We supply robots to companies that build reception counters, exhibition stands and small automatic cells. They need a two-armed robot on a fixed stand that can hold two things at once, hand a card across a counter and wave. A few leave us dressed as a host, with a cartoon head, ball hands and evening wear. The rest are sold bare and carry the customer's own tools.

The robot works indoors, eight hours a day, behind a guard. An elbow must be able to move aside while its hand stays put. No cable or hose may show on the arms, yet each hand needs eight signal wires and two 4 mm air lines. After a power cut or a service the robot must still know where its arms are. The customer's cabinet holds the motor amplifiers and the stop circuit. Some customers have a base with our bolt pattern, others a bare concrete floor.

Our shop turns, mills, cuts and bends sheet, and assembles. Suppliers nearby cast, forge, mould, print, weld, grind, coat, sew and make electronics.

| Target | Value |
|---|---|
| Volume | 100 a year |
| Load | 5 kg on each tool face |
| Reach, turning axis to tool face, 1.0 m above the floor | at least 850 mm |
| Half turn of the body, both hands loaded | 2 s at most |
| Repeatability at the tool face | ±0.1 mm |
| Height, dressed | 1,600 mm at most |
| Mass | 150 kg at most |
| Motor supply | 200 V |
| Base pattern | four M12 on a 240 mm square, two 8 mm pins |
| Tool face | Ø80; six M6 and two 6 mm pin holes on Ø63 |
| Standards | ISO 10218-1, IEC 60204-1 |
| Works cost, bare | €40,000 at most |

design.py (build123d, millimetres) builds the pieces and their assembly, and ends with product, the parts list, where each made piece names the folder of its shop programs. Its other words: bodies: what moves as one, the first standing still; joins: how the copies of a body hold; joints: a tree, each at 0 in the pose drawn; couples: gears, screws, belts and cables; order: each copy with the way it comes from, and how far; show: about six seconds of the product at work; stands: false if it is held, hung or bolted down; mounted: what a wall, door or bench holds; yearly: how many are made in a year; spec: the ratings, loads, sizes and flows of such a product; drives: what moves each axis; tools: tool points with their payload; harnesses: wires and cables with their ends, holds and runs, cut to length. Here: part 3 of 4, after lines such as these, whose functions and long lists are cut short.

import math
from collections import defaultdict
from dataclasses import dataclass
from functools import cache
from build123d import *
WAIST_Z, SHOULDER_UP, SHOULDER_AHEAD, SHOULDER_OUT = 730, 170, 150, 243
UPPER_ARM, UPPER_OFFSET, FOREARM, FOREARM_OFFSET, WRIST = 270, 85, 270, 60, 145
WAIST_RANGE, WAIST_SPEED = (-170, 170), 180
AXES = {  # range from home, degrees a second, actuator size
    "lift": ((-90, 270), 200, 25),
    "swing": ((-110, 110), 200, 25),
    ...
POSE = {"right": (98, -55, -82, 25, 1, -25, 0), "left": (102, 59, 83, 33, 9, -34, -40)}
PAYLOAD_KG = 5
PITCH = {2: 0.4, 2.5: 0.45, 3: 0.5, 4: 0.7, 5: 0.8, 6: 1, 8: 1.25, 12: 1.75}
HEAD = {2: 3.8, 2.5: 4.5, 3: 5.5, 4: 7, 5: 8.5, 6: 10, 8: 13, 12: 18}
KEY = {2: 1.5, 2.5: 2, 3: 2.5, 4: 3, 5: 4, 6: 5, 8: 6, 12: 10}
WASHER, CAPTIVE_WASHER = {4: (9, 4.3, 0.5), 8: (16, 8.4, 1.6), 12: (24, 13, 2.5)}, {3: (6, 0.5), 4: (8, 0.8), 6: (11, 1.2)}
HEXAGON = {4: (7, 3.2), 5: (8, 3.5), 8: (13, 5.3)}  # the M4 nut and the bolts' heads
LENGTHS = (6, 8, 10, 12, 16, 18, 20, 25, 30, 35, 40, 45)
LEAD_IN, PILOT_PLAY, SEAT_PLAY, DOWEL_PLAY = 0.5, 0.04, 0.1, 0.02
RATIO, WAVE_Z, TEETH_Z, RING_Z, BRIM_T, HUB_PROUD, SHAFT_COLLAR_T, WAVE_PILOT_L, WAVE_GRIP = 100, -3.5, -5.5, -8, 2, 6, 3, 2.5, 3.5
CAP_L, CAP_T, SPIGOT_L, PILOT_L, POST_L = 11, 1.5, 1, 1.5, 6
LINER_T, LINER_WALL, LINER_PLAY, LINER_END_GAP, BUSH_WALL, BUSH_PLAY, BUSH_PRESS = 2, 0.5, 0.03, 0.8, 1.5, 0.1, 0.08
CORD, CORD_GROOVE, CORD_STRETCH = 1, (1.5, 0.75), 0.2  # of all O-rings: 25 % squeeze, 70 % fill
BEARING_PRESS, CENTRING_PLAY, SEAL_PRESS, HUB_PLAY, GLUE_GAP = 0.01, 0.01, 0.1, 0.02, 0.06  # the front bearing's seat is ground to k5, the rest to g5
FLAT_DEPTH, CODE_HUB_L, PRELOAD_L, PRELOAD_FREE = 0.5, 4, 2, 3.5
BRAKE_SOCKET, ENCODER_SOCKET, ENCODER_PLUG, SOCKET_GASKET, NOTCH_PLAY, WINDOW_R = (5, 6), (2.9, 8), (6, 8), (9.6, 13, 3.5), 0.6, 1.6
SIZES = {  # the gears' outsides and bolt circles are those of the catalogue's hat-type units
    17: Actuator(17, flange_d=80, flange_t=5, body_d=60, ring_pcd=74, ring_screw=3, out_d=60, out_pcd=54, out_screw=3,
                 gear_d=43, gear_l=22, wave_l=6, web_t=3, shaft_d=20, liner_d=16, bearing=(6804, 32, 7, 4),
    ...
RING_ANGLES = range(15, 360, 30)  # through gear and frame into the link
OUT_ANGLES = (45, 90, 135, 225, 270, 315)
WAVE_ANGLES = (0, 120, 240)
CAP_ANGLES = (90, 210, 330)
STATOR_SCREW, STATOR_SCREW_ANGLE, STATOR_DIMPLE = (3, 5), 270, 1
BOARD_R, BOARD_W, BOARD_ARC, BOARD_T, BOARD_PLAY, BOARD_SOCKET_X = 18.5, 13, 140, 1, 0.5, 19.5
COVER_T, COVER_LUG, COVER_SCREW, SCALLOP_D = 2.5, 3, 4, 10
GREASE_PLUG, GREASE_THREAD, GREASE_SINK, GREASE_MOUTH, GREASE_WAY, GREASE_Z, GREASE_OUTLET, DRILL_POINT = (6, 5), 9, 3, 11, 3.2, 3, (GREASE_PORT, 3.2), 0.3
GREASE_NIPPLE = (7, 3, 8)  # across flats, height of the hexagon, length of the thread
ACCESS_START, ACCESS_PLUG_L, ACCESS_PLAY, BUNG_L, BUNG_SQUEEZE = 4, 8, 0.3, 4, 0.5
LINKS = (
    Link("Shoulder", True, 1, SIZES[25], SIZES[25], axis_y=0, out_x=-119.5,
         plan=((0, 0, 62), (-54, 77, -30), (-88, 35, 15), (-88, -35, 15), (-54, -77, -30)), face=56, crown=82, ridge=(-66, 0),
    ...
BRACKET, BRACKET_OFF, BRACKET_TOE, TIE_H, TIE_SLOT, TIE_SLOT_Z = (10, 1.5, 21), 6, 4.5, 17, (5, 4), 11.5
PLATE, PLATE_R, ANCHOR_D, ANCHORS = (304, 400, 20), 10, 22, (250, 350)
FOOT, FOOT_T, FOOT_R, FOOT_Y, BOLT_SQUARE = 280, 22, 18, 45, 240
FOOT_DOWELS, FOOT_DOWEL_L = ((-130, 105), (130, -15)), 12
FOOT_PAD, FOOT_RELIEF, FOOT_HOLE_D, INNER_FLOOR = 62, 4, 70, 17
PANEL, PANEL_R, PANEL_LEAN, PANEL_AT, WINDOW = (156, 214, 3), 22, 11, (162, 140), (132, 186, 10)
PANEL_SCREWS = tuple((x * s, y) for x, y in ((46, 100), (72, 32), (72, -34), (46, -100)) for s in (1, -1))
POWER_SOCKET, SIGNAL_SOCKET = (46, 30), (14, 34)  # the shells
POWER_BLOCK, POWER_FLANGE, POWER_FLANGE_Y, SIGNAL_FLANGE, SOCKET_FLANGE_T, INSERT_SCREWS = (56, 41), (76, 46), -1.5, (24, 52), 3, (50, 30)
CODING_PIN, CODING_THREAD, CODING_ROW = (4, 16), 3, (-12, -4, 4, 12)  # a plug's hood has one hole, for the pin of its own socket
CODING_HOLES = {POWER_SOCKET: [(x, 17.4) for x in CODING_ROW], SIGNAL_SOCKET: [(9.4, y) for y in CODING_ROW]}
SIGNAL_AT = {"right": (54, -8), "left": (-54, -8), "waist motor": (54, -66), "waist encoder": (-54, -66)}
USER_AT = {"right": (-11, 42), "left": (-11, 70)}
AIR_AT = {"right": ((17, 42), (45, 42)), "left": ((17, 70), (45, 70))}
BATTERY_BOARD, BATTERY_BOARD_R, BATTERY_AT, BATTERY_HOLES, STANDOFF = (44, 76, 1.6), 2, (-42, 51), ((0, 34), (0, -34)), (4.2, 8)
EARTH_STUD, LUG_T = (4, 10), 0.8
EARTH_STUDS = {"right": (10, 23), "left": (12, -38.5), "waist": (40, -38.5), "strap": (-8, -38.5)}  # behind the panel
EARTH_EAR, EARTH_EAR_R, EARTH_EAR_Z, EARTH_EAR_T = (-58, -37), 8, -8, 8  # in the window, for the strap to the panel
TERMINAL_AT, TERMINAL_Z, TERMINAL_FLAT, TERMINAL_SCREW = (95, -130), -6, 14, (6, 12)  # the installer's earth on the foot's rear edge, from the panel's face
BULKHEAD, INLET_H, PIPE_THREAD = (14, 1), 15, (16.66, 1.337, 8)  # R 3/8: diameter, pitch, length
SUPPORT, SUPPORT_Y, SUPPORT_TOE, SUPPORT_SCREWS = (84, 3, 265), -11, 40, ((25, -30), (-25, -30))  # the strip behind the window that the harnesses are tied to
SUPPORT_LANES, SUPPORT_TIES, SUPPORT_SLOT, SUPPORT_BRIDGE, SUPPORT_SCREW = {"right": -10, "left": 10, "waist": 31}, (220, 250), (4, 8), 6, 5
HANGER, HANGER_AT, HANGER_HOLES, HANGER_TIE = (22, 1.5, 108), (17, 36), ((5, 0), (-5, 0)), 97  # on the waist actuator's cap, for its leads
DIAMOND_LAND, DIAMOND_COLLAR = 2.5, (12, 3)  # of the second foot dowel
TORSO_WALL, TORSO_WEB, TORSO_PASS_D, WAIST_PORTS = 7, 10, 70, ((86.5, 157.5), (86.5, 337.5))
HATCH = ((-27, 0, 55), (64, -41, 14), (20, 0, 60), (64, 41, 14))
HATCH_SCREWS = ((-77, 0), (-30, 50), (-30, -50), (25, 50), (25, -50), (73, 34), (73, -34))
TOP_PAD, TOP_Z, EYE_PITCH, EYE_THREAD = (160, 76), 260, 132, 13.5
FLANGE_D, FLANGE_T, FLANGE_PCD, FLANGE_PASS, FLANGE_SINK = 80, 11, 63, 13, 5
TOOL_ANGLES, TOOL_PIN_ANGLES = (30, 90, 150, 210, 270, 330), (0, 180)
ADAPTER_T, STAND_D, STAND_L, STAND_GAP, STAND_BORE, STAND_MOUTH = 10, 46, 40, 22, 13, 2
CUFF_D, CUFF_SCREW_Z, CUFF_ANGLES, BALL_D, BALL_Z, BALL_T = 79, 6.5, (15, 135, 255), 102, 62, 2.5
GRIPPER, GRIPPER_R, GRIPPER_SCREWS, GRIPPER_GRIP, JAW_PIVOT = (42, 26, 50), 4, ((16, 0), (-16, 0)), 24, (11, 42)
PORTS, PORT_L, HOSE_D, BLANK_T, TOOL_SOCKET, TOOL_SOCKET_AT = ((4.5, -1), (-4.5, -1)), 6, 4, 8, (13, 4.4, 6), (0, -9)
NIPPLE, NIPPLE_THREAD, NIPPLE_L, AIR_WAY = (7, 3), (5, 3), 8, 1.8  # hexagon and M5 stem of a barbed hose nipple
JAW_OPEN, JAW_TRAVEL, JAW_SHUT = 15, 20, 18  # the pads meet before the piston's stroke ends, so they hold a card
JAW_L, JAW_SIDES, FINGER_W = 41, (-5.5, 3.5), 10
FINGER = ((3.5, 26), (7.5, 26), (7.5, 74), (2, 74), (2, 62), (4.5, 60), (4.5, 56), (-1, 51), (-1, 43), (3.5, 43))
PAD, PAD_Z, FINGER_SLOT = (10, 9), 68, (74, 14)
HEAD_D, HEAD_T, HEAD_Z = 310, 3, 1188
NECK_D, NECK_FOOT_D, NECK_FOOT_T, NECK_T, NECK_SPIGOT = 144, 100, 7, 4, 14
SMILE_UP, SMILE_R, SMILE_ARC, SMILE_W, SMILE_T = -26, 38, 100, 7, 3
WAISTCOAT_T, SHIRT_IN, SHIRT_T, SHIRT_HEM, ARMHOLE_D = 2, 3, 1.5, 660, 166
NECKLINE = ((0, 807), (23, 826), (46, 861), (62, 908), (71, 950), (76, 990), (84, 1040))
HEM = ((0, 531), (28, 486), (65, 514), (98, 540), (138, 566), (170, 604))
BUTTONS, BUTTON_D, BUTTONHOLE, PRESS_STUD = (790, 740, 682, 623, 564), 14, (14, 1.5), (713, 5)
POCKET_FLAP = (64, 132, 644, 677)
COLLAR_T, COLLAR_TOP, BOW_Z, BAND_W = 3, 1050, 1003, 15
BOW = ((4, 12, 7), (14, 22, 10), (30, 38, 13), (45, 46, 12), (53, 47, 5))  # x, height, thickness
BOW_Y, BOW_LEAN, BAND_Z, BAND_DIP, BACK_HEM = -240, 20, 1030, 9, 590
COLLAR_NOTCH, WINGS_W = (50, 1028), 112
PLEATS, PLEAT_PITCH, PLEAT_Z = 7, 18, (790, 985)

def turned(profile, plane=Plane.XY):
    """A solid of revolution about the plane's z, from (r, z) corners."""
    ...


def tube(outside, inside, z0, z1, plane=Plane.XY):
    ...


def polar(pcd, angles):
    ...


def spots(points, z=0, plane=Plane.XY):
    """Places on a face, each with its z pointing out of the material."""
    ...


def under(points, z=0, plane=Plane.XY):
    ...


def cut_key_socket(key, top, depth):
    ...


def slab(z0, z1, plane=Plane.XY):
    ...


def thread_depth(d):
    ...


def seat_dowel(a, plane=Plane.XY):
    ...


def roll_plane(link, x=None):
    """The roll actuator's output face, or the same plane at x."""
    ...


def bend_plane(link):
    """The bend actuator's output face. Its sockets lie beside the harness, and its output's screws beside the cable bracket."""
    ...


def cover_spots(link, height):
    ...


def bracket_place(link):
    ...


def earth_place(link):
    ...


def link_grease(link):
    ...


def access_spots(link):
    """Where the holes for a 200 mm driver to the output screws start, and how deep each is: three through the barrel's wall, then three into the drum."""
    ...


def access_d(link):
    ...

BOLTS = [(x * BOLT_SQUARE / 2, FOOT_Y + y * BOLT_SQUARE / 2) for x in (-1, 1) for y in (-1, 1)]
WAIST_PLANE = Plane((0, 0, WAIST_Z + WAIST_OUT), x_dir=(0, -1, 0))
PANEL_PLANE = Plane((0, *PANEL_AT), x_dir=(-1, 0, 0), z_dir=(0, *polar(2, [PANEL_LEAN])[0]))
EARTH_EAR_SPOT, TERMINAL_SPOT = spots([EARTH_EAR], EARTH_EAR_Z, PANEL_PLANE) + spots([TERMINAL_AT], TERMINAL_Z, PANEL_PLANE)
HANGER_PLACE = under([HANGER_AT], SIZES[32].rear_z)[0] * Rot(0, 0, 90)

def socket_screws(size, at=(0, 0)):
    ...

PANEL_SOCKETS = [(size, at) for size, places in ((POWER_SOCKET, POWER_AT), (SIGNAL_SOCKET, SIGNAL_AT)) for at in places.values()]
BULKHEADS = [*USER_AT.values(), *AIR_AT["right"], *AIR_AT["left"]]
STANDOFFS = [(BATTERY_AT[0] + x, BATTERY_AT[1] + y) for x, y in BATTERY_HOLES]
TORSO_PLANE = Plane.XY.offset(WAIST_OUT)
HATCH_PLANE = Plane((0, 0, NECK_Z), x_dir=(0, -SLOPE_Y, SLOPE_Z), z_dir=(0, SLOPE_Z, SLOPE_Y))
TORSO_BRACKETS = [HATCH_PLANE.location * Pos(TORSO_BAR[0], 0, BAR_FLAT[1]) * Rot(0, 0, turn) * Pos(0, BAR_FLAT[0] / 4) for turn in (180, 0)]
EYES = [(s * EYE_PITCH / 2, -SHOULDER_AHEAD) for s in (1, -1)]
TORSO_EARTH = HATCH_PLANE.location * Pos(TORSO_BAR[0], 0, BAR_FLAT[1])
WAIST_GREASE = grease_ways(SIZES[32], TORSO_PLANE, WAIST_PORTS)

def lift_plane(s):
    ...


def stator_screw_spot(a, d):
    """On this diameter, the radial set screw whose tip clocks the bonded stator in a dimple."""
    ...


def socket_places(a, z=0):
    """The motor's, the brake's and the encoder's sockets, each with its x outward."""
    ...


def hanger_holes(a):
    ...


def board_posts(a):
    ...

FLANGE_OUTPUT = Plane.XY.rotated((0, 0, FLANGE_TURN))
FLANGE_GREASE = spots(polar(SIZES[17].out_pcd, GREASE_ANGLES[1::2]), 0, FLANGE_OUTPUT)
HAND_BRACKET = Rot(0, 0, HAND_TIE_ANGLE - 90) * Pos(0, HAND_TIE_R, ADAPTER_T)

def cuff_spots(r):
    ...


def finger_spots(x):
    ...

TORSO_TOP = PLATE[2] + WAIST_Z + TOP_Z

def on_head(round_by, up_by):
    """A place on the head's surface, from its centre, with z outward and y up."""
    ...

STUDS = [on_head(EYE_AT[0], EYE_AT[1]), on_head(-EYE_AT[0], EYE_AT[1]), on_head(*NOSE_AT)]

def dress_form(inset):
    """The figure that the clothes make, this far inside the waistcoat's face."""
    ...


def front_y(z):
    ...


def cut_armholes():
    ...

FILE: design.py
def make_waistcoat():
    front = Plane.XZ.offset(SHOULDER_AHEAD)
    with BuildPart() as trim:
        with BuildSketch(Plane.XZ.offset(100)):
            x0, x1, z0, z1 = POCKET_FLAP
            with Locations((0, (z0 + z1) / 2)), GridLocations(x0 + x1, 0, 2, 1):
                RectangleRounded(x1 - x0, z1 - z0, 3)
            Polygon((-12, HEM[0][1] - 30), (12, HEM[0][1] - 30), (12, NECKLINE[1][1]), (-12, NECKLINE[1][1]), align=None)
        extrude(amount=200)
        add(dress_form(-1.5), mode=Mode.INTERSECT)
    with BuildPart() as part:
        add(dress_form(0))
        add(trim.part)
        for z, d in (*((z, BUTTON_D) for z in BUTTONS), PRESS_STUD):
            y, slope = front_y(z)
            r = d / 2
            add(turned([(0, -4), (r, -4), (r, 4), (r - 1, 5), (r - 2, 4), (0, 4)], Plane(Pos(0, y, z) * Rot(90 + slope, 0, 0))))
        add(dress_form(WAISTCOAT_T), mode=Mode.SUBTRACT)
        with BuildSketch(front):
            with Locations(*(((BUTTON_D + BUTTONHOLE[0] + 1) / 2, z) for z in BUTTONS)):
                Rectangle(*BUTTONHOLE)
            with BuildLine():
                edge = Spline(*NECKLINE)
                mirror(edge, Plane.YZ)
                Line(NECKLINE[-1], (-NECKLINE[-1][0], NECKLINE[-1][1]))
            make_face()
        extrude(amount=200, mode=Mode.SUBTRACT)
        add(tube(2 * NECKLINE[-1][0] - 2, 0, TORSO_TOP, HEAD_Z, Plane(front.origin)), mode=Mode.SUBTRACT)
        with BuildSketch(Plane.XZ.offset(30)):
            Polygon(*HEM[::-1], *((-x, z) for x, z in HEM[1:]), (-HEM[-1][0], 400), (HEM[-1][0], 400), align=None)
        extrude(amount=300, mode=Mode.SUBTRACT)
        with Locations((0, -30, 400)):
            Box(400, 300, BACK_HEM - 400, align=(Align.CENTER, Align.MIN, Align.MIN), mode=Mode.SUBTRACT)
        cut_armholes()
    return part.part


def cut_collar_notch(lower=0):
    with BuildPart(mode=Mode.PRIVATE) as notch:
        with BuildSketch(Plane.XZ.offset(SHOULDER_AHEAD)):
            half, z = COLLAR_NOTCH
            Polygon((0, z - lower), (2 * half, 2 * COLLAR_TOP - z - lower), (-2 * half, 2 * COLLAR_TOP - z - lower), align=None)
        extrude(amount=200)
    add(notch.part, mode=Mode.SUBTRACT)


def make_shirt():
    """Sleeveless dress shirt with a pleated front and a wing collar."""
    axis = Plane((0, -SHOULDER_AHEAD, 0), x_dir=(0, 1, 0))
    with BuildPart() as pleats:
        with BuildSketch(Plane.XZ.offset(SHOULDER_AHEAD)):
            with Locations((0, sum(PLEAT_Z) / 2)), GridLocations(PLEAT_PITCH, 0, PLEATS, 1):
                Rectangle(PLEAT_PITCH / 2, PLEAT_Z[1] - PLEAT_Z[0])
        extrude(amount=200)
        add(dress_form(WAISTCOAT_T), mode=Mode.INTERSECT)
    with BuildPart() as collar:
        add(tube(NECK_D + 4 * COLLAR_T, 0, BOW_Z - 10, COLLAR_TOP, axis))
        with Locations((0, BOW_Y, BOW_Z)):
            Box(WINGS_W, NECK_D, NECK_D, mode=Mode.INTERSECT)
        add(make_bow_tie(), mode=Mode.SUBTRACT)
        add(tube(NECK_D + 2 * COLLAR_T, 0, BOW_Z - 10, COLLAR_TOP, axis))
        cut_collar_notch()
    with BuildPart() as part:
        add(dress_form(SHIRT_IN))
        add(pleats.part)
        add(collar.part)
        add(dress_form(SHIRT_IN + SHIRT_T), mode=Mode.SUBTRACT)
        add(tube(NECK_D, 0, BOW_Z - 10, HEAD_Z, axis), mode=Mode.SUBTRACT)
        add(slab(0, SHIRT_HEM), mode=Mode.SUBTRACT)
        cut_armholes()
    return part.part


@cache
def make_bow_tie():
    """The bow, and its band, which dips from the back of the collar to the knot."""
    axis, collar = Plane((0, -SHOULDER_AHEAD, 0), x_dir=(0, 1, 0)), NECK_D + 2 * COLLAR_T
    bow = Plane(Pos(0, BOW_Y, BOW_Z) * Rot(-BOW_LEAN, 0, 0))
    with BuildPart() as part:
        add(tube(collar + 3, collar, BOW_Z, HEAD_Z, axis) & slab(0, BAND_W, Plane(Pos(0, -SHOULDER_AHEAD, BAND_Z) * Rot(BAND_DIP, 0, 0))))
        cut_collar_notch(4)
        for s in (1, -1):
            for x, h, t in BOW:
                with BuildSketch(Plane(bow.from_local_coords((s * x, 0, 0)), x_dir=bow.y_dir, z_dir=(1, 0, 0))):
                    Ellipse(t / 2, h / 2)
            loft()
            crease = Plane(bow.from_local_coords((s * 8, -5.5, 0)), z_dir=bow.x_dir * s - bow.y_dir * 0.13)
            add(turned([(0, 0), (2.5, 0), (4, 16), (2, 40), (0, 40)], crease), mode=Mode.SUBTRACT)
        with BuildSketch(Plane(bow.from_local_coords((0, 1, 0)), x_dir=bow.y_dir, z_dir=(1, 0, 0))):
            RectangleRounded(15, 19, 5)
            Polygon((2, 5), (7, 5), (7, 22), (5, 22), align=None)
        extrude(amount=6.5, both=True)
    return part.part


# ================================================================ standard parts
def make_screw(d, length):
    """ISO 4762 socket cap screw."""
    r, head = d / 2, HEAD[d] / 2
    with BuildPart() as part:
        add(turned([(0, -length), (0.8 * r, -length), (r, 0.1 * d - length), (r, 0), (head, 0), (head, 0.9 * d), (head - 0.1 * d, d), (0, d)]))
        cut_key_socket(KEY[d], d, 0.55 * d)
    return part.part


def make_cover_screw(d, length):
    """ISO 10644 socket cap screw with a captive washer: a plain one on plastic, a toothed one on an earth lug."""
    outside, t = CAPTIVE_WASHER[d]
    with BuildPart() as part:
        add(make_screw(d, length).moved(Pos(0, 0, t)))
        add(tube(outside, 0, 0, t))
    return part.part


def make_set_screw(d, length):
    """ISO 4026 set screw."""
    with BuildPart() as part:
        add(turned([(0, -length), (0.38 * d, -length), (d / 2, 0.12 * d - length), (d / 2, 0), (0, 0)]))
        cut_key_socket(d / 2, 0, 0.4 * length)
    return part.part


def hexagon(d):
    flats, height = HEXAGON[d]
    with BuildPart() as part:
        with BuildSketch():
            RegularPolygon(flats / 2, 6, major_radius=False)
        extrude(amount=height)
    return part.part


def make_bolt(d, length):
    """ISO 4017 hexagon bolt."""
    with BuildPart() as part:
        add([hexagon(d), tube(d, 0, -length, 0)])
        chamfer(part.edges().sort_by(Axis.Z)[0], 0.6)
    return part.part


def make_grease_nipple():
    flats, h, stem = GREASE_NIPPLE
    with BuildPart() as part:
        with BuildSketch():
            RegularPolygon(flats / 2, 6, major_radius=False)
        extrude(amount=h)
        add([tube(GREASE_PLUG[0], 0, -stem, 0), turned([(0, h), (2.2, h), (2.2, h + 1.5), (3.25, h + 2.5), (3.25, h + 4.5), (2.2, h + 6), (0, h + 6)])])
    return part.part


def make_earth_nut():
    with BuildPart() as part:
        add(hexagon(EARTH_STUD[0]))
        Hole(EARTH_STUD[0] / 2)
    return part.part


def make_earth_stud():
    with BuildPart() as part:
        add(tube(EARTH_STUD[0], 0, 0, EARTH_STUD[1]))
        chamfer(part.edges().sort_by(Axis.Z)[-1], 0.45)
    return part.part


def make_standoff():
    with BuildPart() as part:
        add(tube(STANDOFF[0], 3, 0, STANDOFF[1]))
    return part.part


def make_dowel(d, length):
    """ISO 2338 pin."""
    with BuildPart() as part:
        add(tube(d, 0, 0, length))
        chamfer(part.edges().filter_by(GeomType.CIRCLE), 0.1 * d)
    return part.part


def make_diamond_pin(d, length):
    """Its upper half is relieved along x, so that it locates only across the line to its fellow. Its collar lies between plate and foot."""
    with BuildPart() as part:
        add(make_dowel(d, length))
        with BuildSketch(Plane.XY.offset(length / 2)):
            Circle(d)
            x, y = DIAMOND_LAND / 2, d / 2
            Polygon((x, -y - 0.1), (0.4 * d, 0), (x, y + 0.1), (-x, y + 0.1), (-0.4 * d, 0), (-x, -y - 0.1), align=None, mode=Mode.SUBTRACT)
        extrude(amount=length, mode=Mode.SUBTRACT)
        add(tube(DIAMOND_COLLAR[0], 0, length / 2, length / 2 + DIAMOND_COLLAR[1]))
    return part.part


def make_o_ring(bore):
    # the cord is drawn eight-sided
    with BuildPart() as part:
        with BuildSketch(Plane.XZ):
            with Locations(((bore + CORD) / 2, 0)):
                RegularPolygon(CORD / 2, 8, major_radius=False, rotation=22.5)
        revolve()
    return part.part


def make_washer(d):
    """ISO 7089 washer; the M4 is a DIN 137 spring washer, pressed flat."""
    outside, inside, t = WASHER[d]
    with BuildPart() as part:
        add(tube(outside, inside, 0, t))
    return part.part


# ================================================================ where each copy goes, in the order of assembly
PLACES, BODIES, PIECES = defaultdict(list), defaultdict(list), {}
ORDER, JOINS, JOINTS, COUPLES, DRIVES, TOOLS = [], [], [], [], [], []
FLOOR = Pos(0, 0, PLATE[2])
WAIST = FLOOR * Pos(0, 0, WAIST_Z)
PANEL_FACE = FLOOR * PANEL_PLANE.location
TOOL_FACE = Plane((WRIST, 0, 0), x_dir=(0, 1, 0), z_dir=(1, 0, 0)).location
WHITE, BLUE = "#dde0d6 paint", "#1f49c4 paint"
ALUMINIUM, CASTING, STEEL, STAINLESS, ACETAL = "aluminium 6061-T6", "aluminium A356", "steel C45", "stainless steel 304", "acetal (POM)"  # the foundry treats the A356 to T6
MOTOR_PLUG = {17: "JST PA 4", 20: "Nano-Fit 2x2", 25: "Nano-Fit 2x2", 32: "Nano-Fit 2x2"}
STANDARDS = {"Screw": "ISO4762", "Bolt": "ISO4017"}
GRAMS = {  # of the bought parts in actuator sizes 17, 20, 25 and 32
    "Output bearing": (230, 325, 570, 1190), "Flexspline": (50, 60, 85, 140), "Circular spline": (190, 340, 590, 1280), "Wave generator": (42, 75, 155, 290),
    "Stator": (105, 240, 430, 950), "Rotor": (50, 155, 215, 440), "Brake": (190, 330, 560, 1110), "Brake disc": (15, 25, 35, 60), "Code disc": (13, 26, 42, 80),
    "Bearing outer ring": (12, 15, 17, 27), "Bearing inner ring": (6, 7, 8, 13), "Oil seal": (2, 2, 3, 4), "Liner seal": (1, 2, 2, 3),
    "Preload washer": (1, 1, 2, 2), "Snap ring": (1, 1, 2, 4),
}

def arm_frames(side):
    """The frames of the six links and the tool flange. Both arms are alike."""
    s = 1 if side == "left" else -1
    lift, swing, arm_roll, elbow, forearm_roll, wrist_bend, tool_roll = POSE[side]
    frame = WAIST * Plane((s * SHOULDER_OUT, -SHOULDER_AHEAD, SHOULDER_UP), x_dir=(s, 0, 0), z_dir=(0, 0, 1)).location
    moves = (Rot(-s * lift, 0, 0), Rot(0, 0, swing), Rot(arm_roll + 90, 0, 0) * Pos(UPPER_ARM, -UPPER_OFFSET), Rot(0, 0, elbow - 90),
             Pos(FOREARM, FOREARM_OFFSET) * Rot(forearm_roll, 0, 0), Rot(0, 0, wrist_bend), Rot(tool_roll, 0, 0))
    return [frame := frame * move for move in moves]


ARMS = {side: arm_frames(side) for side in POSE}


def point(place, *at):
    return [round(v, 4) for v in (place * Pos(*at)).position]


def way(place, *along):
    return [round(v, 7) for v in ((place * Pos(*(along or (0, 0, 1)))).position - place.position).normalized()]


def made(name, material, finish, folder=None, **more):
    PIECES[name] = {"folder": folder or name.lower().replace(" ", "_"), "material": material, "finish": finish, **more}
    return name


def bought(name, what, **more):
    PIECES[name] = {"bought": what, **more}
    return name


def threads(places, d, depth, pitch=None, male=False):
    return [{"male": male, "d": d, "pitch": pitch or PITCH[d], "from": point(p, 0, 0, 0), "to": point(p, 0, 0, -depth)} for p in places]


def put(piece, body, place):
    PLACES[piece].append(place)
    BODIES[body].append(f"{piece}-{len(PLACES[piece])}")
    return BODIES[body][-1]


def step(copies, direction, travel, steps=ORDER):
    steps.append({"put": list(copies), "from": direction, "travel": travel})


def lead_in(copy, frame, moves):
    """A step whose way out takes these moves in the frame."""
    ORDER.append({"put": [copy], "path": [list(Vector(point(frame, *p)) - frame.position) for p in moves]})


def fit(piece, body, place, travel, along=(0, 0, 1), steps=ORDER, join=None):
    copy = put(piece, body, place)
    step([copy], way(place, *along), travel, steps)
    if join:
        JOINS.append([copy, *join])
    return copy


def screw(d, grip, body, places, steps=ORDER, bite=1.5, travel=0, kind="Screw"):
    length = next(n for n in LENGTHS if n >= grip + bite * d)
    piece = bought(f"{kind} M{d}x{length}", f"{STANDARDS[kind]} M{d}x{length}", finish="zinc steel")
    step([put(piece, body, place) for place in places], way(places[0]), travel or length + 2, steps)


def screw_on_washers(d, grip, body, places, kind="Screw"):
    t, washer = WASHER[d][2], bought(f"Washer M{d}", f"ISO7089 M{d}")
    step([put(washer, body, place) for place in places], way(places[0]), 45)
    screw(d, grip + t, body, [place * Pos(0, 0, t) for place in places], bite=1.2, kind=kind)


def screw_plastic(d, grip, body, places, bite=1.5):
    t = CAPTIVE_WASHER[d][1]
    length = next(n for n in LENGTHS if n >= t + grip + bite * d)
    piece = bought(f"Cover screw M{d}x{length}", f"socket cap screw M{d}x{length} with captive washer", material="steel", finish="zinc steel",
                   threads=threads([Pos()], d, length - t, male=True))
    step([put(piece, body, place) for place in places], way(places[0]), length + 2)


def earth_screw(d, length, body, place, lug=LUG_T):
    """It holds nothing but its lug, on bright metal."""
    piece = bought(f"Earth screw M{d}x{length}", f"socket cap screw M{d}x{length} with captive toothed washer", material="steel", finish="zinc steel",
                   threads=threads([Pos()], d, length - CAPTIVE_WASHER[d][1], male=True))
    return fit(piece, body, place * Pos(0, 0, lug), length + 2)


def set_screw(d, length):
    return bought(f"Set screw M{d}x{length}", f"ISO4026 M{d}x{length}", finish="zinc steel")


def plug_grease_holes(body, frame, ways, nipple=False):
    if nipple:
        (mouth, *_), *ways = ways
        piece = bought("Grease nipple", "grease nipple DIN 71412 A, M6 taper thread, with cap", material="steel", finish="#dde0d6 plastic",
                       threads=threads([Pos()], GREASE_PLUG[0], GREASE_NIPPLE[2], male=True))
        fit(piece, body, frame * mouth * Pos(0, 0, LEAD_IN), GREASE_THREAD + 1)
    for mouth, *_ in ways:
        fit(set_screw(*GREASE_PLUG), body, frame * mouth * Pos(0, 0, -GREASE_SINK), GREASE_THREAD + 1)


def close_access_holes(link, body, frame, casting):
    holes, d, axis = [frame * place for place, _ in access_spots(link)], access_d(link), frame * roll_plane(link).location
    for k, place in enumerate(holes[:3], 1):
        fit(made(f"{link.name} plug {k}", "PA12", WHITE), body, place, 30, join=(casting, "glue"))
    for place, angle in zip(holes[3:], OUT_ANGLES):
        if link.bung_x:
            bung = bought("Bung", f"push-in plug for a {d:g} mm hole", material="rubber NBR", finish="#dde0d6 plastic", grams=0.2)
            fit(bung, body, place * Pos(0, 0, link.bung_x - link.drum[-1][0] - ACCESS_START), 15, join=(casting, "press"))
        else:
            turn = axis * Rot(0, 0, angle - OUT_ANGLES[1]) * axis.inverse()
            fit(made(f"{link.name} cone plug", "PA12", WHITE), body, turn * holes[4], 25, join=(casting, "glue"))


def at_each(frame, places):
    return [frame * place for place in places]


def dowel(d, length):
    return bought(f"Dowel {d}x{length}", f"ISO2338 {d}x{length}")


def add_seat_dowel(a, body, place, carrier, steps):
    fit(dowel(*a.dowel), body, place * seat_dowel(a)[0] * Pos(0, 0, -a.dowel[1] / 2), a.dowel[1], (0, 0, -1), steps, (carrier, "press"))


def build_actuator(a, joint, on, moves, fixed, out):
    """Builds one actuator on the bench and screws it into its seat. Gives the copies that the harness plugs into."""
    steps, rotor_body, back = [], f"{joint} rotor", (0, 0, -1)
    gear = f"strain wave reducer, hat type with crossed-roller bearing and sealed grease ports, size {a.size}, {RATIO}:1, {a.gear_torque[0]} N m rated, {a.gear_torque[1]} N m peak"
    motor = f"frameless servo motor {a.stator_d} mm, 200 V {a.watts} W, windings moulded in epoxy"
    brake_unit = f"spring-applied hollow brake {a.body_d} mm, 24 V 8 W, {a.brake_torque} N m"
    bearing = f"thin-section ball bearing {a.bearing[0]}-ZZ, {a.shaft_d} x {a.bearing_d} x {a.bearing_w}"

    def part(name, what, body, place, finish="steel", **more):
        more.setdefault("material", "steel")
        return put(bought(f"{name} {a.size}", what, finish=finish, grams=GRAMS[name][list(SIZES).index(a.size)], **more), body, place)

    def add_o_ring(bore, body, place, grooved):
        piece = bought(f"O-ring {bore}x{CORD}", f"ORING {bore}x{CORD}", material="rubber NBR", finish="black rubber")
        fit(piece, body, place * Pos(0, 0, -CORD_GROOVE[1] / 2), 30, steps=steps, join=(grooved, "press"))

    def add_seal(name, size, body, z, housing):
        seal = part(name, "rotary shaft seal {} x {} x {}".format(*size), body, fixed * Pos(0, 0, z), "black rubber", material="rubber FKM")
        step([seal], way(fixed), 20, steps)
        JOINS.append([seal, housing, "press"])

    def add_bearing(z, bench):
        outer, inner = part("Bearing outer ring", bearing, on, fixed * Pos(0, 0, z)), part("Bearing inner ring", bearing, rotor_body, fixed * Pos(0, 0, z))
        step([outer, inner], way(fixed, *back), 90, bench)
        JOINS.append([outer, frame, "press"])
        return inner

    frame = put(made(f"Frame {a.size}", ALUMINIUM, WHITE if a.rim_shows else "aluminium"), on, fixed)
    steps.append({"put": [frame]})
    add_seat_dowel(a, on, fixed, frame, steps)
    add_seal("Oil seal", (a.shaft_d, *a.oil_seal), on, a.seal_z - a.oil_seal[1] / 2, frame)
    # the front bearing is pressed on the loose shaft by its inner ring; the outer rings drop into the frame at 80 C and are tight when it is cold; the rear inner ring slides
    shaft = put(made(f"Shaft {a.size}", STEEL, "steel"), rotor_body, fixed)
    on_shaft = [{"put": [shaft]}]
    JOINS.append([add_bearing(a.nose_z - a.bearing_w, on_shaft), shaft, "press"])
    steps.append({"group": f"{joint} shaft", "steps": on_shaft})
    # the tail's cone opens the oil seal's lip; a greased fitting sleeve of 0.05 shim covers groove and flat, and is drawn off from behind
    step([f"@{joint} shaft"], way(fixed), 110, steps)
    add_bearing(a.hub_z, steps)
    spring = f"wave spring washer, bore {a.shaft_d}, {PRELOAD_FREE} free, {a.preload} N at {PRELOAD_L}"
    step([part("Preload washer", spring, rotor_body, fixed * Pos(0, 0, a.hub_z - PRELOAD_L), material="spring steel")], way(fixed, *back), 70, steps)
    stator, rotor = part("Stator", motor, on, fixed, "copper"), part("Rotor", motor, rotor_body, fixed, "blackened steel")
    step([stator, rotor], way(fixed, *back), 70, steps)
    fit(set_screw(*STATOR_SCREW), on, fixed * stator_screw_spot(a, a.stator_d - GLUE_GAP + 2 * (STATOR_SCREW[1] - STATOR_DIMPLE)), 10, steps=steps)
    posts = under(board_posts(a), a.board_z)
    brake, disc = part("Brake", brake_unit, on, fixed, "blackened steel", threads=threads(posts, 2, POST_L)), part("Brake disc", brake_unit, rotor_body, fixed)
    step([brake, disc], way(fixed, *back), 45, steps)
    code = part("Code disc", f"encoder magnet ring, NdFeB N48H, diametric, on its hub, bore {a.shaft_d} with a flat", rotor_body, fixed, "chrome")
    step([code], way(fixed, *back), 20, steps)
    clip = part("Snap ring", f"light circlip SW {a.shaft_d}", rotor_body, fixed * Pos(0, 0, a.code_z), "blackened steel", material="spring steel", flexible=True)
    step([clip], way(fixed, *back), 15, steps)
    # the two hubs are a light press on the shaft, which is backed at its collar for this; a puller takes them off
    JOINS.extend([[stator, frame, "glue"], [rotor, shaft, "glue"], [disc, shaft, "press"], [code, shaft, "press"], [clip, shaft, "snap"]])
    board = fit(made("Encoder board", "FR4", "green"), on, fixed * under([(a.board_x, 0)], a.board_z)[0], 15, steps=steps)
    screw(2, BOARD_T, on, [fixed * post * Pos(0, 0, BOARD_T) for post in posts], steps)
    fit(made("Socket gasket", "foam", "black rubber"), on, fixed * socket_places(a, a.board_z - BOARD_T - SOCKET_GASKET[2])[2], 10, back, steps, (board, "glue"))
    plug = MOTOR_PLUG[a.size]
    housing = bought(f"Motor socket {plug}", f"4-pole panel receptacle with ears for a {plug} plug, 250 V", material="PA6", finish="white plastic", grams=1)
    receptacle = fit(housing, on, fixed * socket_places(a, a.brake_z - SPIGOT_L)[0], 15, back, steps, (stator, "crimp"))
    cap = put(made(f"Cap {a.size}", ALUMINIUM, "aluminium"), on, fixed)
    in_cap = [{"put": [cap]}]
    fit(made(f"Liner bush {a.size}", ACETAL, "white plastic"), on, fixed, 10, back, in_cap, (cap, "press"))
    steps.append({"group": f"{joint} cap", "steps": in_cap})
    step([f"@{joint} cap"], way(fixed, *back), 20, steps)
    screw(a.small_screw, CAP_L + a.brake_l, on, at_each(fixed, under(polar(a.cap_pcd, CAP_ANGLES), a.rear_z)), steps)
    out_threads = threads(spots(polar(a.out_pcd, OUT_ANGLES)), a.out_screw, thread_depth(a.out_screw) + 2)
    add_o_ring(a.brim_ring, on, fixed * Pos(0, 0, -a.gear_l), frame)
    ring, flexspline = (part(name, gear, on, fixed, WHITE if a.rim_shows else "steel") for name in ("Output bearing", "Flexspline"))
    output, wave = part("Circular spline", gear, moves, out, threads=out_threads), part("Wave generator", gear, rotor_body, fixed)
    step([ring, flexspline, output, wave], way(fixed), 50, steps)
    screw(a.small_screw, WAVE_GRIP, rotor_body, at_each(fixed, spots(polar(a.wave_pcd, WAVE_ANGLES), a.collar_z + WAVE_GRIP)), steps, bite=1.2)
    screw(a.ring_screw, a.gear_l + RING_Z, on, at_each(fixed, spots(polar(a.ring_pcd, a.gear_angles), RING_Z)), steps, bite=1)
    add_seal("Liner seal", a.liner_seal, rotor_body, WAVE_Z - a.liner_seal[2], wave)
    fit(dowel(*a.dowel), moves, out * spots(polar(a.out_pcd, [a.dowel_angle]), -1.5 * a.out_screw)[0], 15, steps=steps, join=(output, "press"))
    add_o_ring(a.flange_ring, moves, out * Pos(0, 0, -LINER_T), output)
    lid = put(made(f"Liner flange {a.size}", STEEL, "blackened steel"), moves, out)
    bonded = [{"put": [lid]}]
    fit(made(f"Liner {a.size}", STAINLESS, "stainless steel"), moves, out, 15, back, bonded, (lid, "glue"))
    steps.append({"group": f"{joint} liner", "steps": bonded})
    # the tube passes clear of the inner seal's lip and guides itself in the shaft, before the sleeve's ramp opens the lip
    step([f"@{joint} liner"], way(fixed), 120, steps)
    JOINS.append([lid, output, "glue"])
    if hanger_holes(a):
        fit(made("Lead hanger", STAINLESS, "stainless steel"), on, fixed * HANGER_PLACE, 10, steps=steps)
        screw(3, HANGER[1], on, [fixed * place * Pos(0, 0, HANGER[1]) for place in hanger_holes(a)], steps)
    ORDER.append({"group": f"{joint} actuator", "steps": steps})
    step([f"@{joint} actuator"], way(fixed), 110)
    screw(a.ring_screw, RING_Z - a.seat_z, on, at_each(fixed, spots(polar(a.ring_pcd, RING_ANGLES), RING_Z)), bite=1.4)
    # the flexspline stands and the circular spline is the output, so the ratio is one more than the catalogue's
    JOINTS.append({"name": rotor_body, "type": "hinge", "on": on, "moves": rotor_body, "at": point(fixed, 0, 0, a.hub_z + a.bearing_w), "axis": way(fixed)})
    COUPLES.append({"follows": rotor_body, "drive": joint, "ratio": RATIO + 1, "between": [wave, output], "unit": True})
    return {"size": a, "place": fixed, "stator": stator, "rotor": rotor, "socket": receptacle, "brake": brake, "board": board, "cap": f"@{joint} cap"}


def add_axis(a, joint, on, moves, fixed, out, limits, speed):
    """The range is the controller's, from the pose as drawn; no axis has a hard stop, and the robot works behind a guard."""
    JOINTS.append({"name": joint, "type": "hinge", "on": on, "moves": moves, "at": point(fixed, 0, 0, -a.gear_l / 2), "axis": way(fixed), "range": limits})
    unit = UNITS[joint] = build_actuator(a, joint, on, moves, fixed, out)
    DRIVES.append({"joint": joint, "by": [unit["stator"], unit["rotor"]], "rated": a.torque[0], "peak": a.torque[1], "speed": speed, "brake": True})


def screw_to_output(a, web, body, out, travel=0):
    screw(a.out_screw, web, body, at_each(out, spots(polar(a.out_pcd, OUT_ANGLES), web)), travel=travel)


def add_bracket(side, name, body, place, travel=50, steps=ORDER):
    BRACKETS[side, name] = fit(made("Cable bracket", STAINLESS, "stainless steel"), body, place, travel, steps=steps), place
    screw(3, BRACKET[1], body, [place * Pos(0, 0, BRACKET[1])], steps, travel=travel)


def build_base():
    ORDER.append({"put": [put(made("Mounting plate", "mild steel S235", "black paint"), "base", Pos())]})
    first, second = spots(FOOT_DOWELS, PLATE[2] - 14)
    fit(dowel(8, 28), "base", first, 20, join=("Mounting plate-1", "press"))
    diamond = bought("Diamond pin", "shouldered diamond dowel pin 8 m6 x 28, ground", material="steel", finish="steel")
    fit(diamond, "base", Plane(second.position, x_dir=second.position - first.position).location, 20, join=("Mounting plate-1", "press"))
    steps = [{"put": [put(made("Pedestal", "cast iron", WHITE), "base", FLOOR)]}]
    fit(made("Cable support", "galvanised steel DX51D", "zinc steel"), "base", FLOOR * Pos(0, 0, INNER_FLOOR), WAIST_Z, steps=steps)
    screw(SUPPORT_SCREW, INNER_FLOOR - FOOT_RELIEF, "base", at_each(FLOOR, under(SUPPORT_SCREWS, FOOT_RELIEF)), steps, bite=1.2, kind="Bolt")
    ORDER.append({"group": "pedestal", "steps": steps})
    step(["@pedestal"], way(FLOOR), 30)
    screw_on_washers(12, FOOT_T, "base", at_each(FLOOR, spots(BOLTS, FOOT_T)))
    SOCKETS[EARTH_EAR] = earth_screw(4, 10, "base", FLOOR * EARTH_EAR_SPOT)
    earth_screw(*TERMINAL_SCREW, "base", FLOOR * TERMINAL_SPOT, lug=0)
    out = WAIST * TORSO_PLANE.location
    add_axis(SIZES[32], "waist", "base", "torso", FLOOR * WAIST_PLANE.location, out, list(WAIST_RANGE), WAIST_SPEED)
    fit(made("Torso", CASTING, WHITE), "torso", WAIST, 50)
    screw_to_output(SIZES[32], TORSO_WEB, "torso", out, travel=TOP_Z)
    plug_grease_holes("torso", WAIST, WAIST_GREASE)
    for side, place in zip(ARMS, TORSO_BRACKETS):
        add_bracket(side, "Torso", "torso", WAIST * place, 80)


def add_panel_sockets(face, steps):
    """No two sockets with the same shell have their coding pin in the same hole."""
    t = SOCKET_FLANGE_T
    pin = bought("Coding pin", "screw-in coding pin for a rectangular connector", material="steel", finish="chrome", threads=threads([Pos()], CODING_THREAD, t - LEAD_IN, male=True))
    for k, (size, at) in enumerate(PANEL_SOCKETS):
        power, place, codes = size is POWER_SOCKET, face * Pos(*at), spots(CODING_HOLES[size], t)
        name, what, grams = ("Power socket", "48-pole, 250 V 7.5 A", 90) if power else ("Signal socket", "44-pole, 250 V 3 A", 35)
        if at == SIGNAL_AT["waist motor"]:
            name, what = "Waist socket", "8-pole, 250 V 10 A"
        holes = threads(codes, CODING_THREAD, t) + threads(spots(socket_screws(size), -PANEL[2]), 3, t) * power
        piece = bought(name, f"codable rectangular panel connector with crimp contacts, {what}", finish="dark grey plastic", grams=grams, threads=holes)
        SOCKETS[at] = fit(piece, "base", place, 25, (0, 0, -1 if power else 1), steps)
        screw(3, t, "base", at_each(face, spots(socket_screws(size, at), 0 if power else t)), steps, bite=1)
        fit(pin, "base", place * codes[k % len(codes)], 20, steps=steps)


def build_panel():
    face, steps = PANEL_FACE * Pos(0, 0, PANEL[2]), []
    stem, (pipe_d, pipe_pitch, pipe_l) = threads([Pos()], BULKHEAD[0], 8, BULKHEAD[1], male=True), PIPE_THREAD
    steps.append({"put": [put(made("Connector panel", "mild steel S235", WHITE), "base", PANEL_FACE)]})
    for place in under(STANDOFFS):
        fit(bought("Standoff", f"STANDOFF M3x{STANDOFF[1]}"), "base", face * place, 15, (0, 0, -1), steps, ("Connector panel-1", "press"))
    board, *studs = at_each(face, under([BATTERY_AT], -STANDOFF[1]) + under(EARTH_STUDS.values()))
    for at, stud in zip(EARTH_STUDS.values(), studs):
        SOCKETS[at] = fit(bought("Earth stud", "STUD M{}x{}".format(*EARTH_STUD)), "base", stud, 15, (0, 0, -1), steps, ("Connector panel-1", "press"))
    add_panel_sockets(face, steps)
    for at in BULKHEADS:
        if at in USER_AT.values():
            piece = bought("User socket", "round 12-pin receptacle LF10WBRB-12P", finish="chrome", grams=15, threads=stem)
        else:
            mouth = threads([Pos(0, 0, INLET_H)], pipe_d, pipe_l + 2, pipe_pitch)
            piece = bought("Air inlet", "bulkhead union, PT3/8 to 4 mm push-in", finish="chrome", grams=40, threads=stem + mouth)
        SOCKETS[at] = fit(piece, "base", face * Pos(*at), 20, steps=steps)
    plug = bought("Inlet plug", "taper plug PT3/8", finish="chrome", grams=15, threads=threads([Pos()], pipe_d, pipe_l, pipe_pitch, male=True))
    for place in spots(AIR_AT["left"], INLET_H):  # the plain hand takes no air
        fit(plug, "base", face * place, 15, steps=steps)
    for stud in studs:
        lug = stud * Pos(0, 0, PANEL[2] + LUG_T)
        fit(bought("Spring washer M4", f"DIN137 M{EARTH_STUD[0]}"), "base", lug, 15, steps=steps)
        fit(bought("Earth nut", f"ISO4032 M{EARTH_STUD[0]}"), "base", lug * Pos(0, 0, WASHER[EARTH_STUD[0]][2]), 15, steps=steps)
    SOCKETS[BATTERY_AT] = fit(made("Battery board", "FR4", "green"), "base", board, 20, steps=steps)
    screw(3, BATTERY_BOARD[2], "base", at_each(board, spots(BATTERY_HOLES, BATTERY_BOARD[2])), steps, bite=1.2)
    ORDER.append({"group": "panel", "steps": steps})
    step(["@panel"], way(face), 40)
    screw(4, PANEL[2], "base", at_each(face, spots(PANEL_SCREWS)), bite=1.2)


def link_body(side, link):
    return f"{side} {link.name.lower()} link"


def add_adapter(b, side, body, place):
    ring = put(made("Forearm adapter", ALUMINIUM, WHITE), body, place)
    steps = [{"put": [ring]}]
    add_seat_dowel(b, body, place, ring, steps)
    ORDER.append({"group": f"{side} adapter", "steps": steps})
    step([f"@{side} adapter"], way(place), 20)
    screw(b.ring_screw, b.flange_t, body, at_each(place, spots(polar(b.ring_pcd, RING_ANGLES), b.seat_z + b.flange_t)))


def build_arm(side):
    s = 1 if side == "left" else -1
    on, fixed = "torso", WAIST * lift_plane(s).location
    for (axis, (limits, speed, size)), angle, frame, link in zip(AXES.items(), POSE[side], ARMS[side], (*LINKS, None)):
        a, body = SIZES[size], link_body(side, link) if link else f"{side} hand"
        out = frame * ((roll_plane(link) if link.rolled else bend_plane(link)).location if link else TOOL_FACE * FLANGE_OUTPUT.offset(-FLANGE_T).location)
        sense = {"lift": -s, "swing": -1, "wrist bend": -1}.get(axis, 1)
        add_axis(a, f"{side} {axis}", on, body, fixed, out, sorted(sense * (limit - angle) for limit in limits), speed)
        if link:
            casting = put(made(f"{link.name} link", CASTING, WHITE), body, frame)
            step([casting], way(out), 60)
            screw_to_output(a, link.web_t, body, out)
            plug_grease_holes(body, frame, link_grease(link), link.nipple)
            add_bracket(side, link.name, body, frame * bracket_place(link))
            on, fixed = body, frame * (bend_plane(link) if link.rolled else roll_plane(link)).location
            if link.rolled:
                close_access_holes(link, body, frame, casting)
            if link.adapter:
                add_adapter(link.adapter, side, body, fixed)
        else:
            fit(made("Tool flange", STEEL, "blackened steel"), body, frame * TOOL_FACE, 20)
            screw_to_output(a, FLANGE_T - FLANGE_SINK, body, out)
            for place in FLANGE_GREASE:
                fit(set_screw(*GREASE_PLUG), body, frame * TOOL_FACE * place * Pos(0, 0, -0.3), 8)
    castings = [(link.name, link_body(side, link), frame * earth_place(link)) for link, frame in zip(LINKS, ARMS[side])]
    for name, body, place in [("Torso", "torso", WAIST * TORSO_EARTH)] * (side == "right") + castings:
        EARTHS[side][name.lower()] = earth_screw(3, 6, body, place), place


def close_covers():
    for side, frames in ARMS.items():
        for link, frame in zip(LINKS, frames):
            fit(made(f"{link.name} cover", "PA12", BLUE), link_body(side, link), frame, 25, (0, 0, link.side))
            screw_plastic(COVER_SCREW, COVER_LUG, link_body(side, link), at_each(frame, cover_spots(link, link.face + COVER_LUG)))
    fit(made("Torso cover", "PA12", WHITE), "torso", WAIST * HATCH_PLANE.location * Pos(HATCH[0][0], 0), 20)
    screw_plastic(COVER_SCREW, COVER_LUG, "torso", at_each(WAIST, spots(HATCH_SCREWS, COVER_LUG, HATCH_PLANE)), bite=1)


def build_hand(side, gripping):
    body, face, steps = f"{side} hand", ARMS[side][-1] * TOOL_FACE, []
    flange = f"Tool flange-{list(ARMS).index(side) + 1}"
    TOOLS.append({"on": flange, "at": point(face, 0, 0, 0), "payload_kg": PAYLOAD_KG})
    fit(dowel(6, 16), body, face * spots(polar(FLANGE_PCD, TOOL_PIN_ANGLES[1:]), -6)[0], 12, join=(flange, "press"))
    ring = put(made("Wrist ring", ALUMINIUM, "brass"), body, face)
    steps.append({"put": [ring]})
    add_bracket(side, "Hand", body, face * HAND_BRACKET, steps=steps)
    jaws, pivots, ports = [], {}, threads(under(PORTS), NIPPLE_THREAD[0], NIPPLE_THREAD[1] + 1)
    if gripping:
        unit = "angular gripper, double-acting air cylinder, bore 20, 6 bar"
        piece = bought("Gripper", unit, finish="aluminium", grams=150, threads=threads(under(GRIPPER_SCREWS), 4, 9) + ports)
        jaw_piece = bought("Gripper jaw", unit, finish="blackened steel", grams=25, threads=threads(finger_spots(JAW_SIDES[1]), 3, JAW_SIDES[1] - JAW_SIDES[0]))
        pivots = {f"{name} finger": face * Rot(0, 0, turn) * Pos(JAW_PIVOT[0], 0, STAND_L + JAW_PIVOT[1]) * Rot(0, JAW_OPEN, 0) for name, turn in (("lower", 0), ("upper", 180))}
        jaws = [put(jaw_piece, name, pivot) for name, pivot in pivots.items()]
    else:
        piece = made("Blanking plate", ALUMINIUM, "aluminium")
    tool = put(piece, body, face * Pos(0, 0, STAND_L))
    bench = [{"put": [tool, *jaws]}]
    nipple = bought("Hose nipple", "barbed fitting M5 for 4 mm hose, with gasket and sleeve", material="brass", finish="chrome", grams=2,
                    threads=threads([Pos()], *NIPPLE_THREAD, male=True))
    nipples = [fit(nipple, body, face * place, 10, steps=bench) for place in under(PORTS, STAND_L)]
    housing = bought("Tool socket", "PicoBlade 8-pole wire-to-wire housing 51047, without contacts", material="PA6", finish="white plastic", grams=0.2)
    shroud = fit(housing, body, face * under([TOOL_SOCKET_AT], STAND_L)[0], 10, steps=bench, join=(tool, "glue"))
    steps.append({"group": f"{side} tool", "steps": bench})
    step([f"@{side} tool"], way(face), 20, steps)
    screw(4, GRIPPER_GRIP, body, at_each(face, under(GRIPPER_SCREWS, STAND_L - GRIPPER_GRIP)), steps)
    ORDER.append({"group": body, "steps": steps})
    step([f"@{body}"], way(face), 22)
    screw(6, ADAPTER_T, body, at_each(face, spots(polar(FLANGE_PCD, TOOL_ANGLES), ADAPTER_T)), bite=1, travel=50)
    SOCKETS[side] = nipples, shroud, ORDER[-1]["put"][-1]
    ball = put(made("Slotted hand ball" if gripping else "Hand ball", "PA12", "#f1ede6 paint"), body, face)
    lead_in(ball, face, [(0, 0, 122)] if gripping else [(0, 0, 17), (7, 7, 0), (0, 0, 31)])
    for place in cuff_spots(CUFF_D / 2):
        screw_plastic(3, BALL_T, body, [face * place])
    return body, tool, pivots, jaws


def add_fingers(body, tool, pivots, jaws):
    for (name, pivot), jaw in zip(pivots.items(), jaws):
        finger = put(made("Finger", STEEL, "blackened steel"), name, pivot)
        lead_in(finger, pivot, [(2, 0, 4), (0, 30, 0)])
        screw(3, FINGER[1][0] - JAW_SIDES[1], name, at_each(pivot, finger_spots(FINGER[1][0])))
        pad = bought("Finger pad", "self-adhesive rubber bumper 10 x 9", material="rubber", finish="black rubber", grams=1)
        fit(pad, name, pivot * Pos(FINGER[3][0], 0, PAD_Z) * Rot(0, -90, 0), 8, join=(finger, "glue"))
        JOINTS.append({"name": name, "type": "hinge", "on": body, "moves": name, "at": point(pivot, 0, 0, 0), "axis": way(pivot, 0, -1, 0), "range": [0, JAW_TRAVEL]})
        DRIVES.append({"joint": name, "by": [tool, jaw], "rated": 0.7, "peak": 0.8, "speed": 200})


def dress():
    fit(made("Neck", "PA12", "white paint"), "torso", Pos(0, -SHOULDER_AHEAD, TORSO_TOP), 20)
    screw_on_washers(8, NECK_FOOT_T, "torso", spots(EYES, TORSO_TOP + NECK_FOOT_T), "Bolt")
    for name, what, colour, grams, under_it, join in (
        ("Shirt", "sleeveless wing-collar dress shirt", "#f4f4f6", 160, "Neck-1", "rests"),
        ("Waistcoat", "formal waistcoat with buttons", "#121216", 260, "Shirt-1", "rests"),
        ("Bow tie", "ready-tied bow tie with neck band", "#3f1220", 20, "Shirt-1", "tie"),
    ):
        copy = put(bought(name, what, material="fabric", finish=f"{colour} fabric", grams=grams), "torso", Pos())
        ORDER.append({"put": [copy], "in_place": "tied" if name == "Bow tie" else "opened"})
        JOINS.append([copy, under_it, join])
    centre = Pos(0, -SHOULDER_AHEAD, HEAD_Z)
    head = fit(made("Head", "PVC", "white plastic"), "torso", centre, 30, join=("Neck-1", "glue"))
    for place, name, colour in zip(STUDS, ("Eye", "Eye", "Nose"), ("#3a2826", "#3a2826", "#23994a")):
        fit(made(name, "resin", f"{colour} paint", "face_stud"), "torso", centre * place, 12, join=(head, "glue"))
    fit(made("Smile", "PA12", "#3a2826 paint"), "torso", centre * on_head(0, SMILE_UP), 10, join=(head, "glue"))
    fit(bought("Beret", "wool felt beret", material="felt", finish="#7a5d3a felt", grams=90), "torso", centre, 90, (0.3, 0.3, 1), join=(head, "glue"))


UNITS, SOCKETS, BRACKETS, EARTHS = {}, {}, {}, defaultdict(dict)
build_base()
build_arm("right")
build_arm("left")
build_panel()
GRIPPING_HAND = build_hand("right", gripping=True)
build_hand("left", gripping=False)
add_fingers(*GRIPPING_HAND)
close_covers()
dress()


# ================================================================ wiring
# The controller's cabinet (2 kVA, 200 V three-phase) holds breaker, fuses, amplifiers and stop circuit, and is not part of the robot.
#   200 V phases: one servo amplifier an axis, 0.9 to 2.9 A (up to three times that at the peak); power socket > U, V, W > each stator's socket.
#   Earth: the installer's 5.5 mm2 conductor > M6 terminal on the foot > pedestal > 2.5 mm2 strap > panel. Each power socket's earth pin > a stud of its own
#   on the panel, and on by 0.75 mm2 > an earth screw in the torso and in each link. Each stator has its own earth core from its power socket.
#   24 V brakes: one output an axis, 0.35 A; power socket > each brake's socket. The cabinet's two-channel stop cuts phases and brake outputs.
#   5 V encoders: 0.1 A and one RS-485 pair an axis; signal socket > J1 of each encoder board.
#   Screens: each drain wire has a pin of the signal socket, which the cabinet earths, and J1.6, which the board's screws join to the actuator.
#   3.6 V backup: two fused cells on the battery board, either of which keeps all 15 turn counts > signal sockets > J1.5, and back by J1.2.
#   The three roll actuators of an arm lie in closed drums: each has a lead set of its own, which meets the harness in two plug pairs under the cover.
#   Tool lines: user socket > eight spare cores > a shrouded plug in the hand; air inlets > two 4 mm hoses > gripper, whose 5/2 valve is outside.
#   Twist: a bow in the upper elbow, a spiral in the lower and a coil in the hand give every joint a free length of 2 mm or more for each degree from mid-travel.
ENCODER_CORES = (("+5V", "red", 0.1), ("GND", "black", 0.1), ("A", "blue", 0.06), ("B", "white", 0.06), ("VBAT", "orange", 0.01), ("SCREEN", "grey", 0))
PHASES = (("U", "red"), ("V", "white"), ("W", "blue"), ("PE", "green-yellow"))
MOTOR_CABLE = {size: (mm2, d, "orange PTFE 600 V") for size, mm2, d in ((17, 0.14, 2.4), (20, 0.2, 2.7), (25, 0.2, 2.7), (32, 0.33, 3.4))}  # mm2 a core, diameter, make
BRAKE_CABLE, ENCODER_CABLE, USER_CABLE = (0.08, 1.7, "yellow PTFE"), (0.05, 2.5, "green screened twisted-pair"), (0.08, 2.9, "grey PTFE")
BACKUP_CABLE, BOND_WIRE = {7: (0.05, 3.2, "black PTFE"), 1: (0.05, 1.7, "black PTFE")}, "0.75 mm2 green-yellow PTFE flex"  # by the number of axes
STRAP_WIRE, STRAP_L, STUD_LEAD_L = "2.5 mm2 green-yellow flex", 150, 80
INLINE_PLUG = {"power": "Micro-Fit 2x3", "signal": "PicoBlade 6"}
USER_COLOURS = ("white", "brown", "green", "yellow", "grey", "pink", "blue", "red")

WAYS = {  # in each link, heights toward its cover: the way to the tie, the tie's slope and the bundle's radius there, the way on
    "Shoulder": (((-116, 0, 0), (-92, 1, 11)), 50, 7.6, ((-46, 1, 62), (-20, 0, 67), (0, 0, 46))),
    "Upper arm": (((0, 0, 40), (12, 0, 60)), 0, 6.6, ((61, 0, 54), (69, 0, 26), (80, 0, 6), (98, 0, 0))),
    "Upper elbow": (((-90, 85, 0), (-71, 91, 8), (-55, 105, 23), (-43, 110, 44), (-43, 92, 54), (-43, 70, 42)), 10, 6.1, ((-19, 31, 59), (-6, 11, 63), (0, 0, 43))),
    "Lower elbow": (((0, 0, 37), (6, -4, 53), (11, -17, 61), (3, -28, 61)), 0, 5.6,
                    ((-29, -10, 58), (-23, 17, 56), (-3, 39, 56), (22, 63, 56), (43, 82, 45), (53, 77, 22), (70, 62, 6), (89, 60, 0))),
    "Forearm": (((-112, 0, 0), (-86, 1, 9)), 45, 5.1, ((-38, 1, 52), (-17, 0, 57), (0, 0, 37))),
    "Wrist": (((0, 0, 27), (8, 0, 44)), 0, 4.5, ((44, 0, 38), (51, 0, 14), (58, 0, 3), (71, 0, 0))),
}
PAIRS = {  # the plug pairs beside the trunk: x, height, distance to each side of the roll axis, lean toward the drum
    "Upper arm": (69, 38, 22, 15), "Lower elbow": (50, 30, 19, 25), "Wrist": (49, 27, 20, 5),
}
FREE_LENGTHS = {  # of the trunk up to each link's tie; from there to its earth screw, and to the motor, brake and encoder that it seats, or to their plug pairs
    "Torso": (617, 33, 70, 90, 140), "Shoulder": (360, 57, 105, 125, 105), "Upper arm": (240, 85, 47, 53), "Upper elbow": (342, 90, 85, 65, 85),
    "Lower elbow": (234, 65, 120, 160), "Forearm": (362, 52, 90, 100, 90), "Wrist": (220, 65, 38, 48),
}
LEAD_SETS = {"Upper arm": (48, 68, 52), "Lower elbow": (43, 36, 51), "Wrist": (29, 46, 35)}  # free lengths to motor, brake and encoder
HAND_COIL = ((0, 90, 8), (7, 90, 24), (20, 98, 35), (31, 130, 44), (33, 180, 48), (33, 240, 46), (33, 300, 40), (32, 360, 32))  # radius, angle and height, up to the tie
HAND_TAIL, HAND_TURN = ((29, 110, 24), (29, 150, 23), (29, 185, 23)), ((29, 222, 21), (21, 255, 19))  # on to the fork, and in between the posts
HAND_LENGTHS = {"hand": 400, "fork": 64, "tool": 52, "red port": 66, "blue port": 61}
PANEL_LENGTHS = {"power": 230, "signal": 200, "user": 178, "battery": 190, "red inlet": 178, "blue inlet": 188, "panel earth": 205}
TRUNK_R, TRUNK_X, WAIST_LEAD_R, TOOL_LINES_R, TIE_SPAN, BOND_PIN = 7.5, 8.5, 3.1, 4, 30.3, 43


def panel_end(at, depth, by, pins=0, columns=1, pitch=0):
    place = PANEL_FACE * under([at], -depth)[0]
    rows = math.ceil(pins / columns)
    grid = {str(k + 1): point(place, (k % columns - (columns - 1) / 2) * pitch, (k // columns - (rows - 1) / 2) * pitch, 0) for k in range(pins)}
    return {"on": SOCKETS[at], "by": by, "at": point(place, 0, 0, 0), "out": way(place), **({"pins": grid} if pins else {}), **({"keyed": "coding pin"} if by == "lead" else {})}


def lug_end(copy, d, place, sense=1):
    return {"on": copy, "by": f"ring M{d}", "at": point(place, 0, 0, 0), "out": way(place, sense, 0, 0), "row": way(place)}


def stud_end(name, sense=1):
    at = EARTH_STUDS[name]
    return lug_end(SOCKETS[at], EARTH_STUD[0], PANEL_FACE * under([at])[0], sense)


def actuator_ends(joint, key, **more):
    unit = UNITS[joint]
    a = unit["size"]
    motor, brake, _ = (unit["place"] * place * Rot(180, 0, 0) for place in socket_places(a, a.rear_z))
    plug = lambda copy, by, place: {"on": copy, "by": by, "at": point(place, 0, 0, 0), "out": way(place), "row": way(place, 0, 1, 0), **more}
    return {f"motor{key}": plug(unit["socket"], MOTOR_PLUG[a.size], motor), f"brake{key}": plug(unit["brake"], "JST GH 2", brake),
            f"encoder{key}": {"board": unit["board"], "ref": "J1", **more}}


def actuator_runs(joint, key, hold, lengths, lead, off=14):
    """From a hold to an actuator's three plugs. lead gives the points on the way to one above a plug."""
    unit = UNITS[joint]
    a = unit["size"]
    above = [Vector(point(unit["place"], *place.position)) for place in socket_places(a, a.rear_z - off)]
    return [[hold, length, *lead(p), list(p), f"{name}{key}"] for name, length, p in zip(("motor", "brake", "encoder"), lengths, above)]


def cable(size, start, end, cores, first_pin=0, far_pin=0):
    """cores: net, colour and amps, in the order of the far plug's pins."""
    mm2, d, make = size
    return {"kind": f"{len(cores)}x{mm2} {make} torsion robot cable", "d": d, "from": start, "to": end,
            "cores": [[net, str(first_pin + k), str(far_pin + k), colour, amps] for k, (net, colour, amps) in enumerate(cores, 1)]}


def actuator_cables(joint, key, n, paired=False):
    """The n-th axis of a harness takes six pins of the power socket and six of the signal socket. In a plug pair, motor and brake share a housing."""
    a = UNITS[joint]["size"]
    motor, brake, encoder = (f"{end}{key}" for end in (("power", "power", "signal") if paired else ("motor", "brake", "encoder")))
    return [cable(MOTOR_CABLE[a.size], "power", motor, [(f"{net}{key}", colour, a.amps * (net != "PE")) for net, colour in PHASES], 6 * n),
            cable(BRAKE_CABLE, "power", brake, [(f"BRAKE{key}+", "yellow", 0.35), (f"BRAKE{key}-", "brown", 0.35)], 6 * n + 4, len(PHASES) * paired),
            cable(ENCODER_CABLE, "signal", encoder, ENCODER_CORES, 6 * n)]


def backup_cable(axes):
    """From the battery board to the VBAT and GND pins of each axis in the signal socket."""
    backup = cable(BACKUP_CABLE[axes], "signal", "battery", (("VBAT", "orange", 0.01), ("GND", "black", 0.01)) * axes)
    for k, core in enumerate(backup["cores"]):
        core[1] = str(6 * (k // 2) + (2 if k % 2 else 5))
    return backup


def support_ties(lane, r):
    return {f"support {k}": {"tie": "Cable support-1", "at": point(FLOOR, SUPPORT_LANES[lane], SUPPORT_Y + SUPPORT[1] + r, INNER_FLOOR + z), "along": [0, 0, 1]}
            for k, z in enumerate(SUPPORT_TIES, 1)}


def bracket_tie(side, name, slope, r):
    copy, place = BRACKETS[side, name]
    return {"tie": copy, "at": point(place, 0, BRACKET_OFF - r, TIE_H), "along": way(place * Rot(0, -slope, 0), 1, 0, 0)}


def round_hand(side, points):
    return [point(ARMS[side][-1] * TOOL_FACE, *polar(2 * r, [angle])[0], z) for r, angle, z in points]
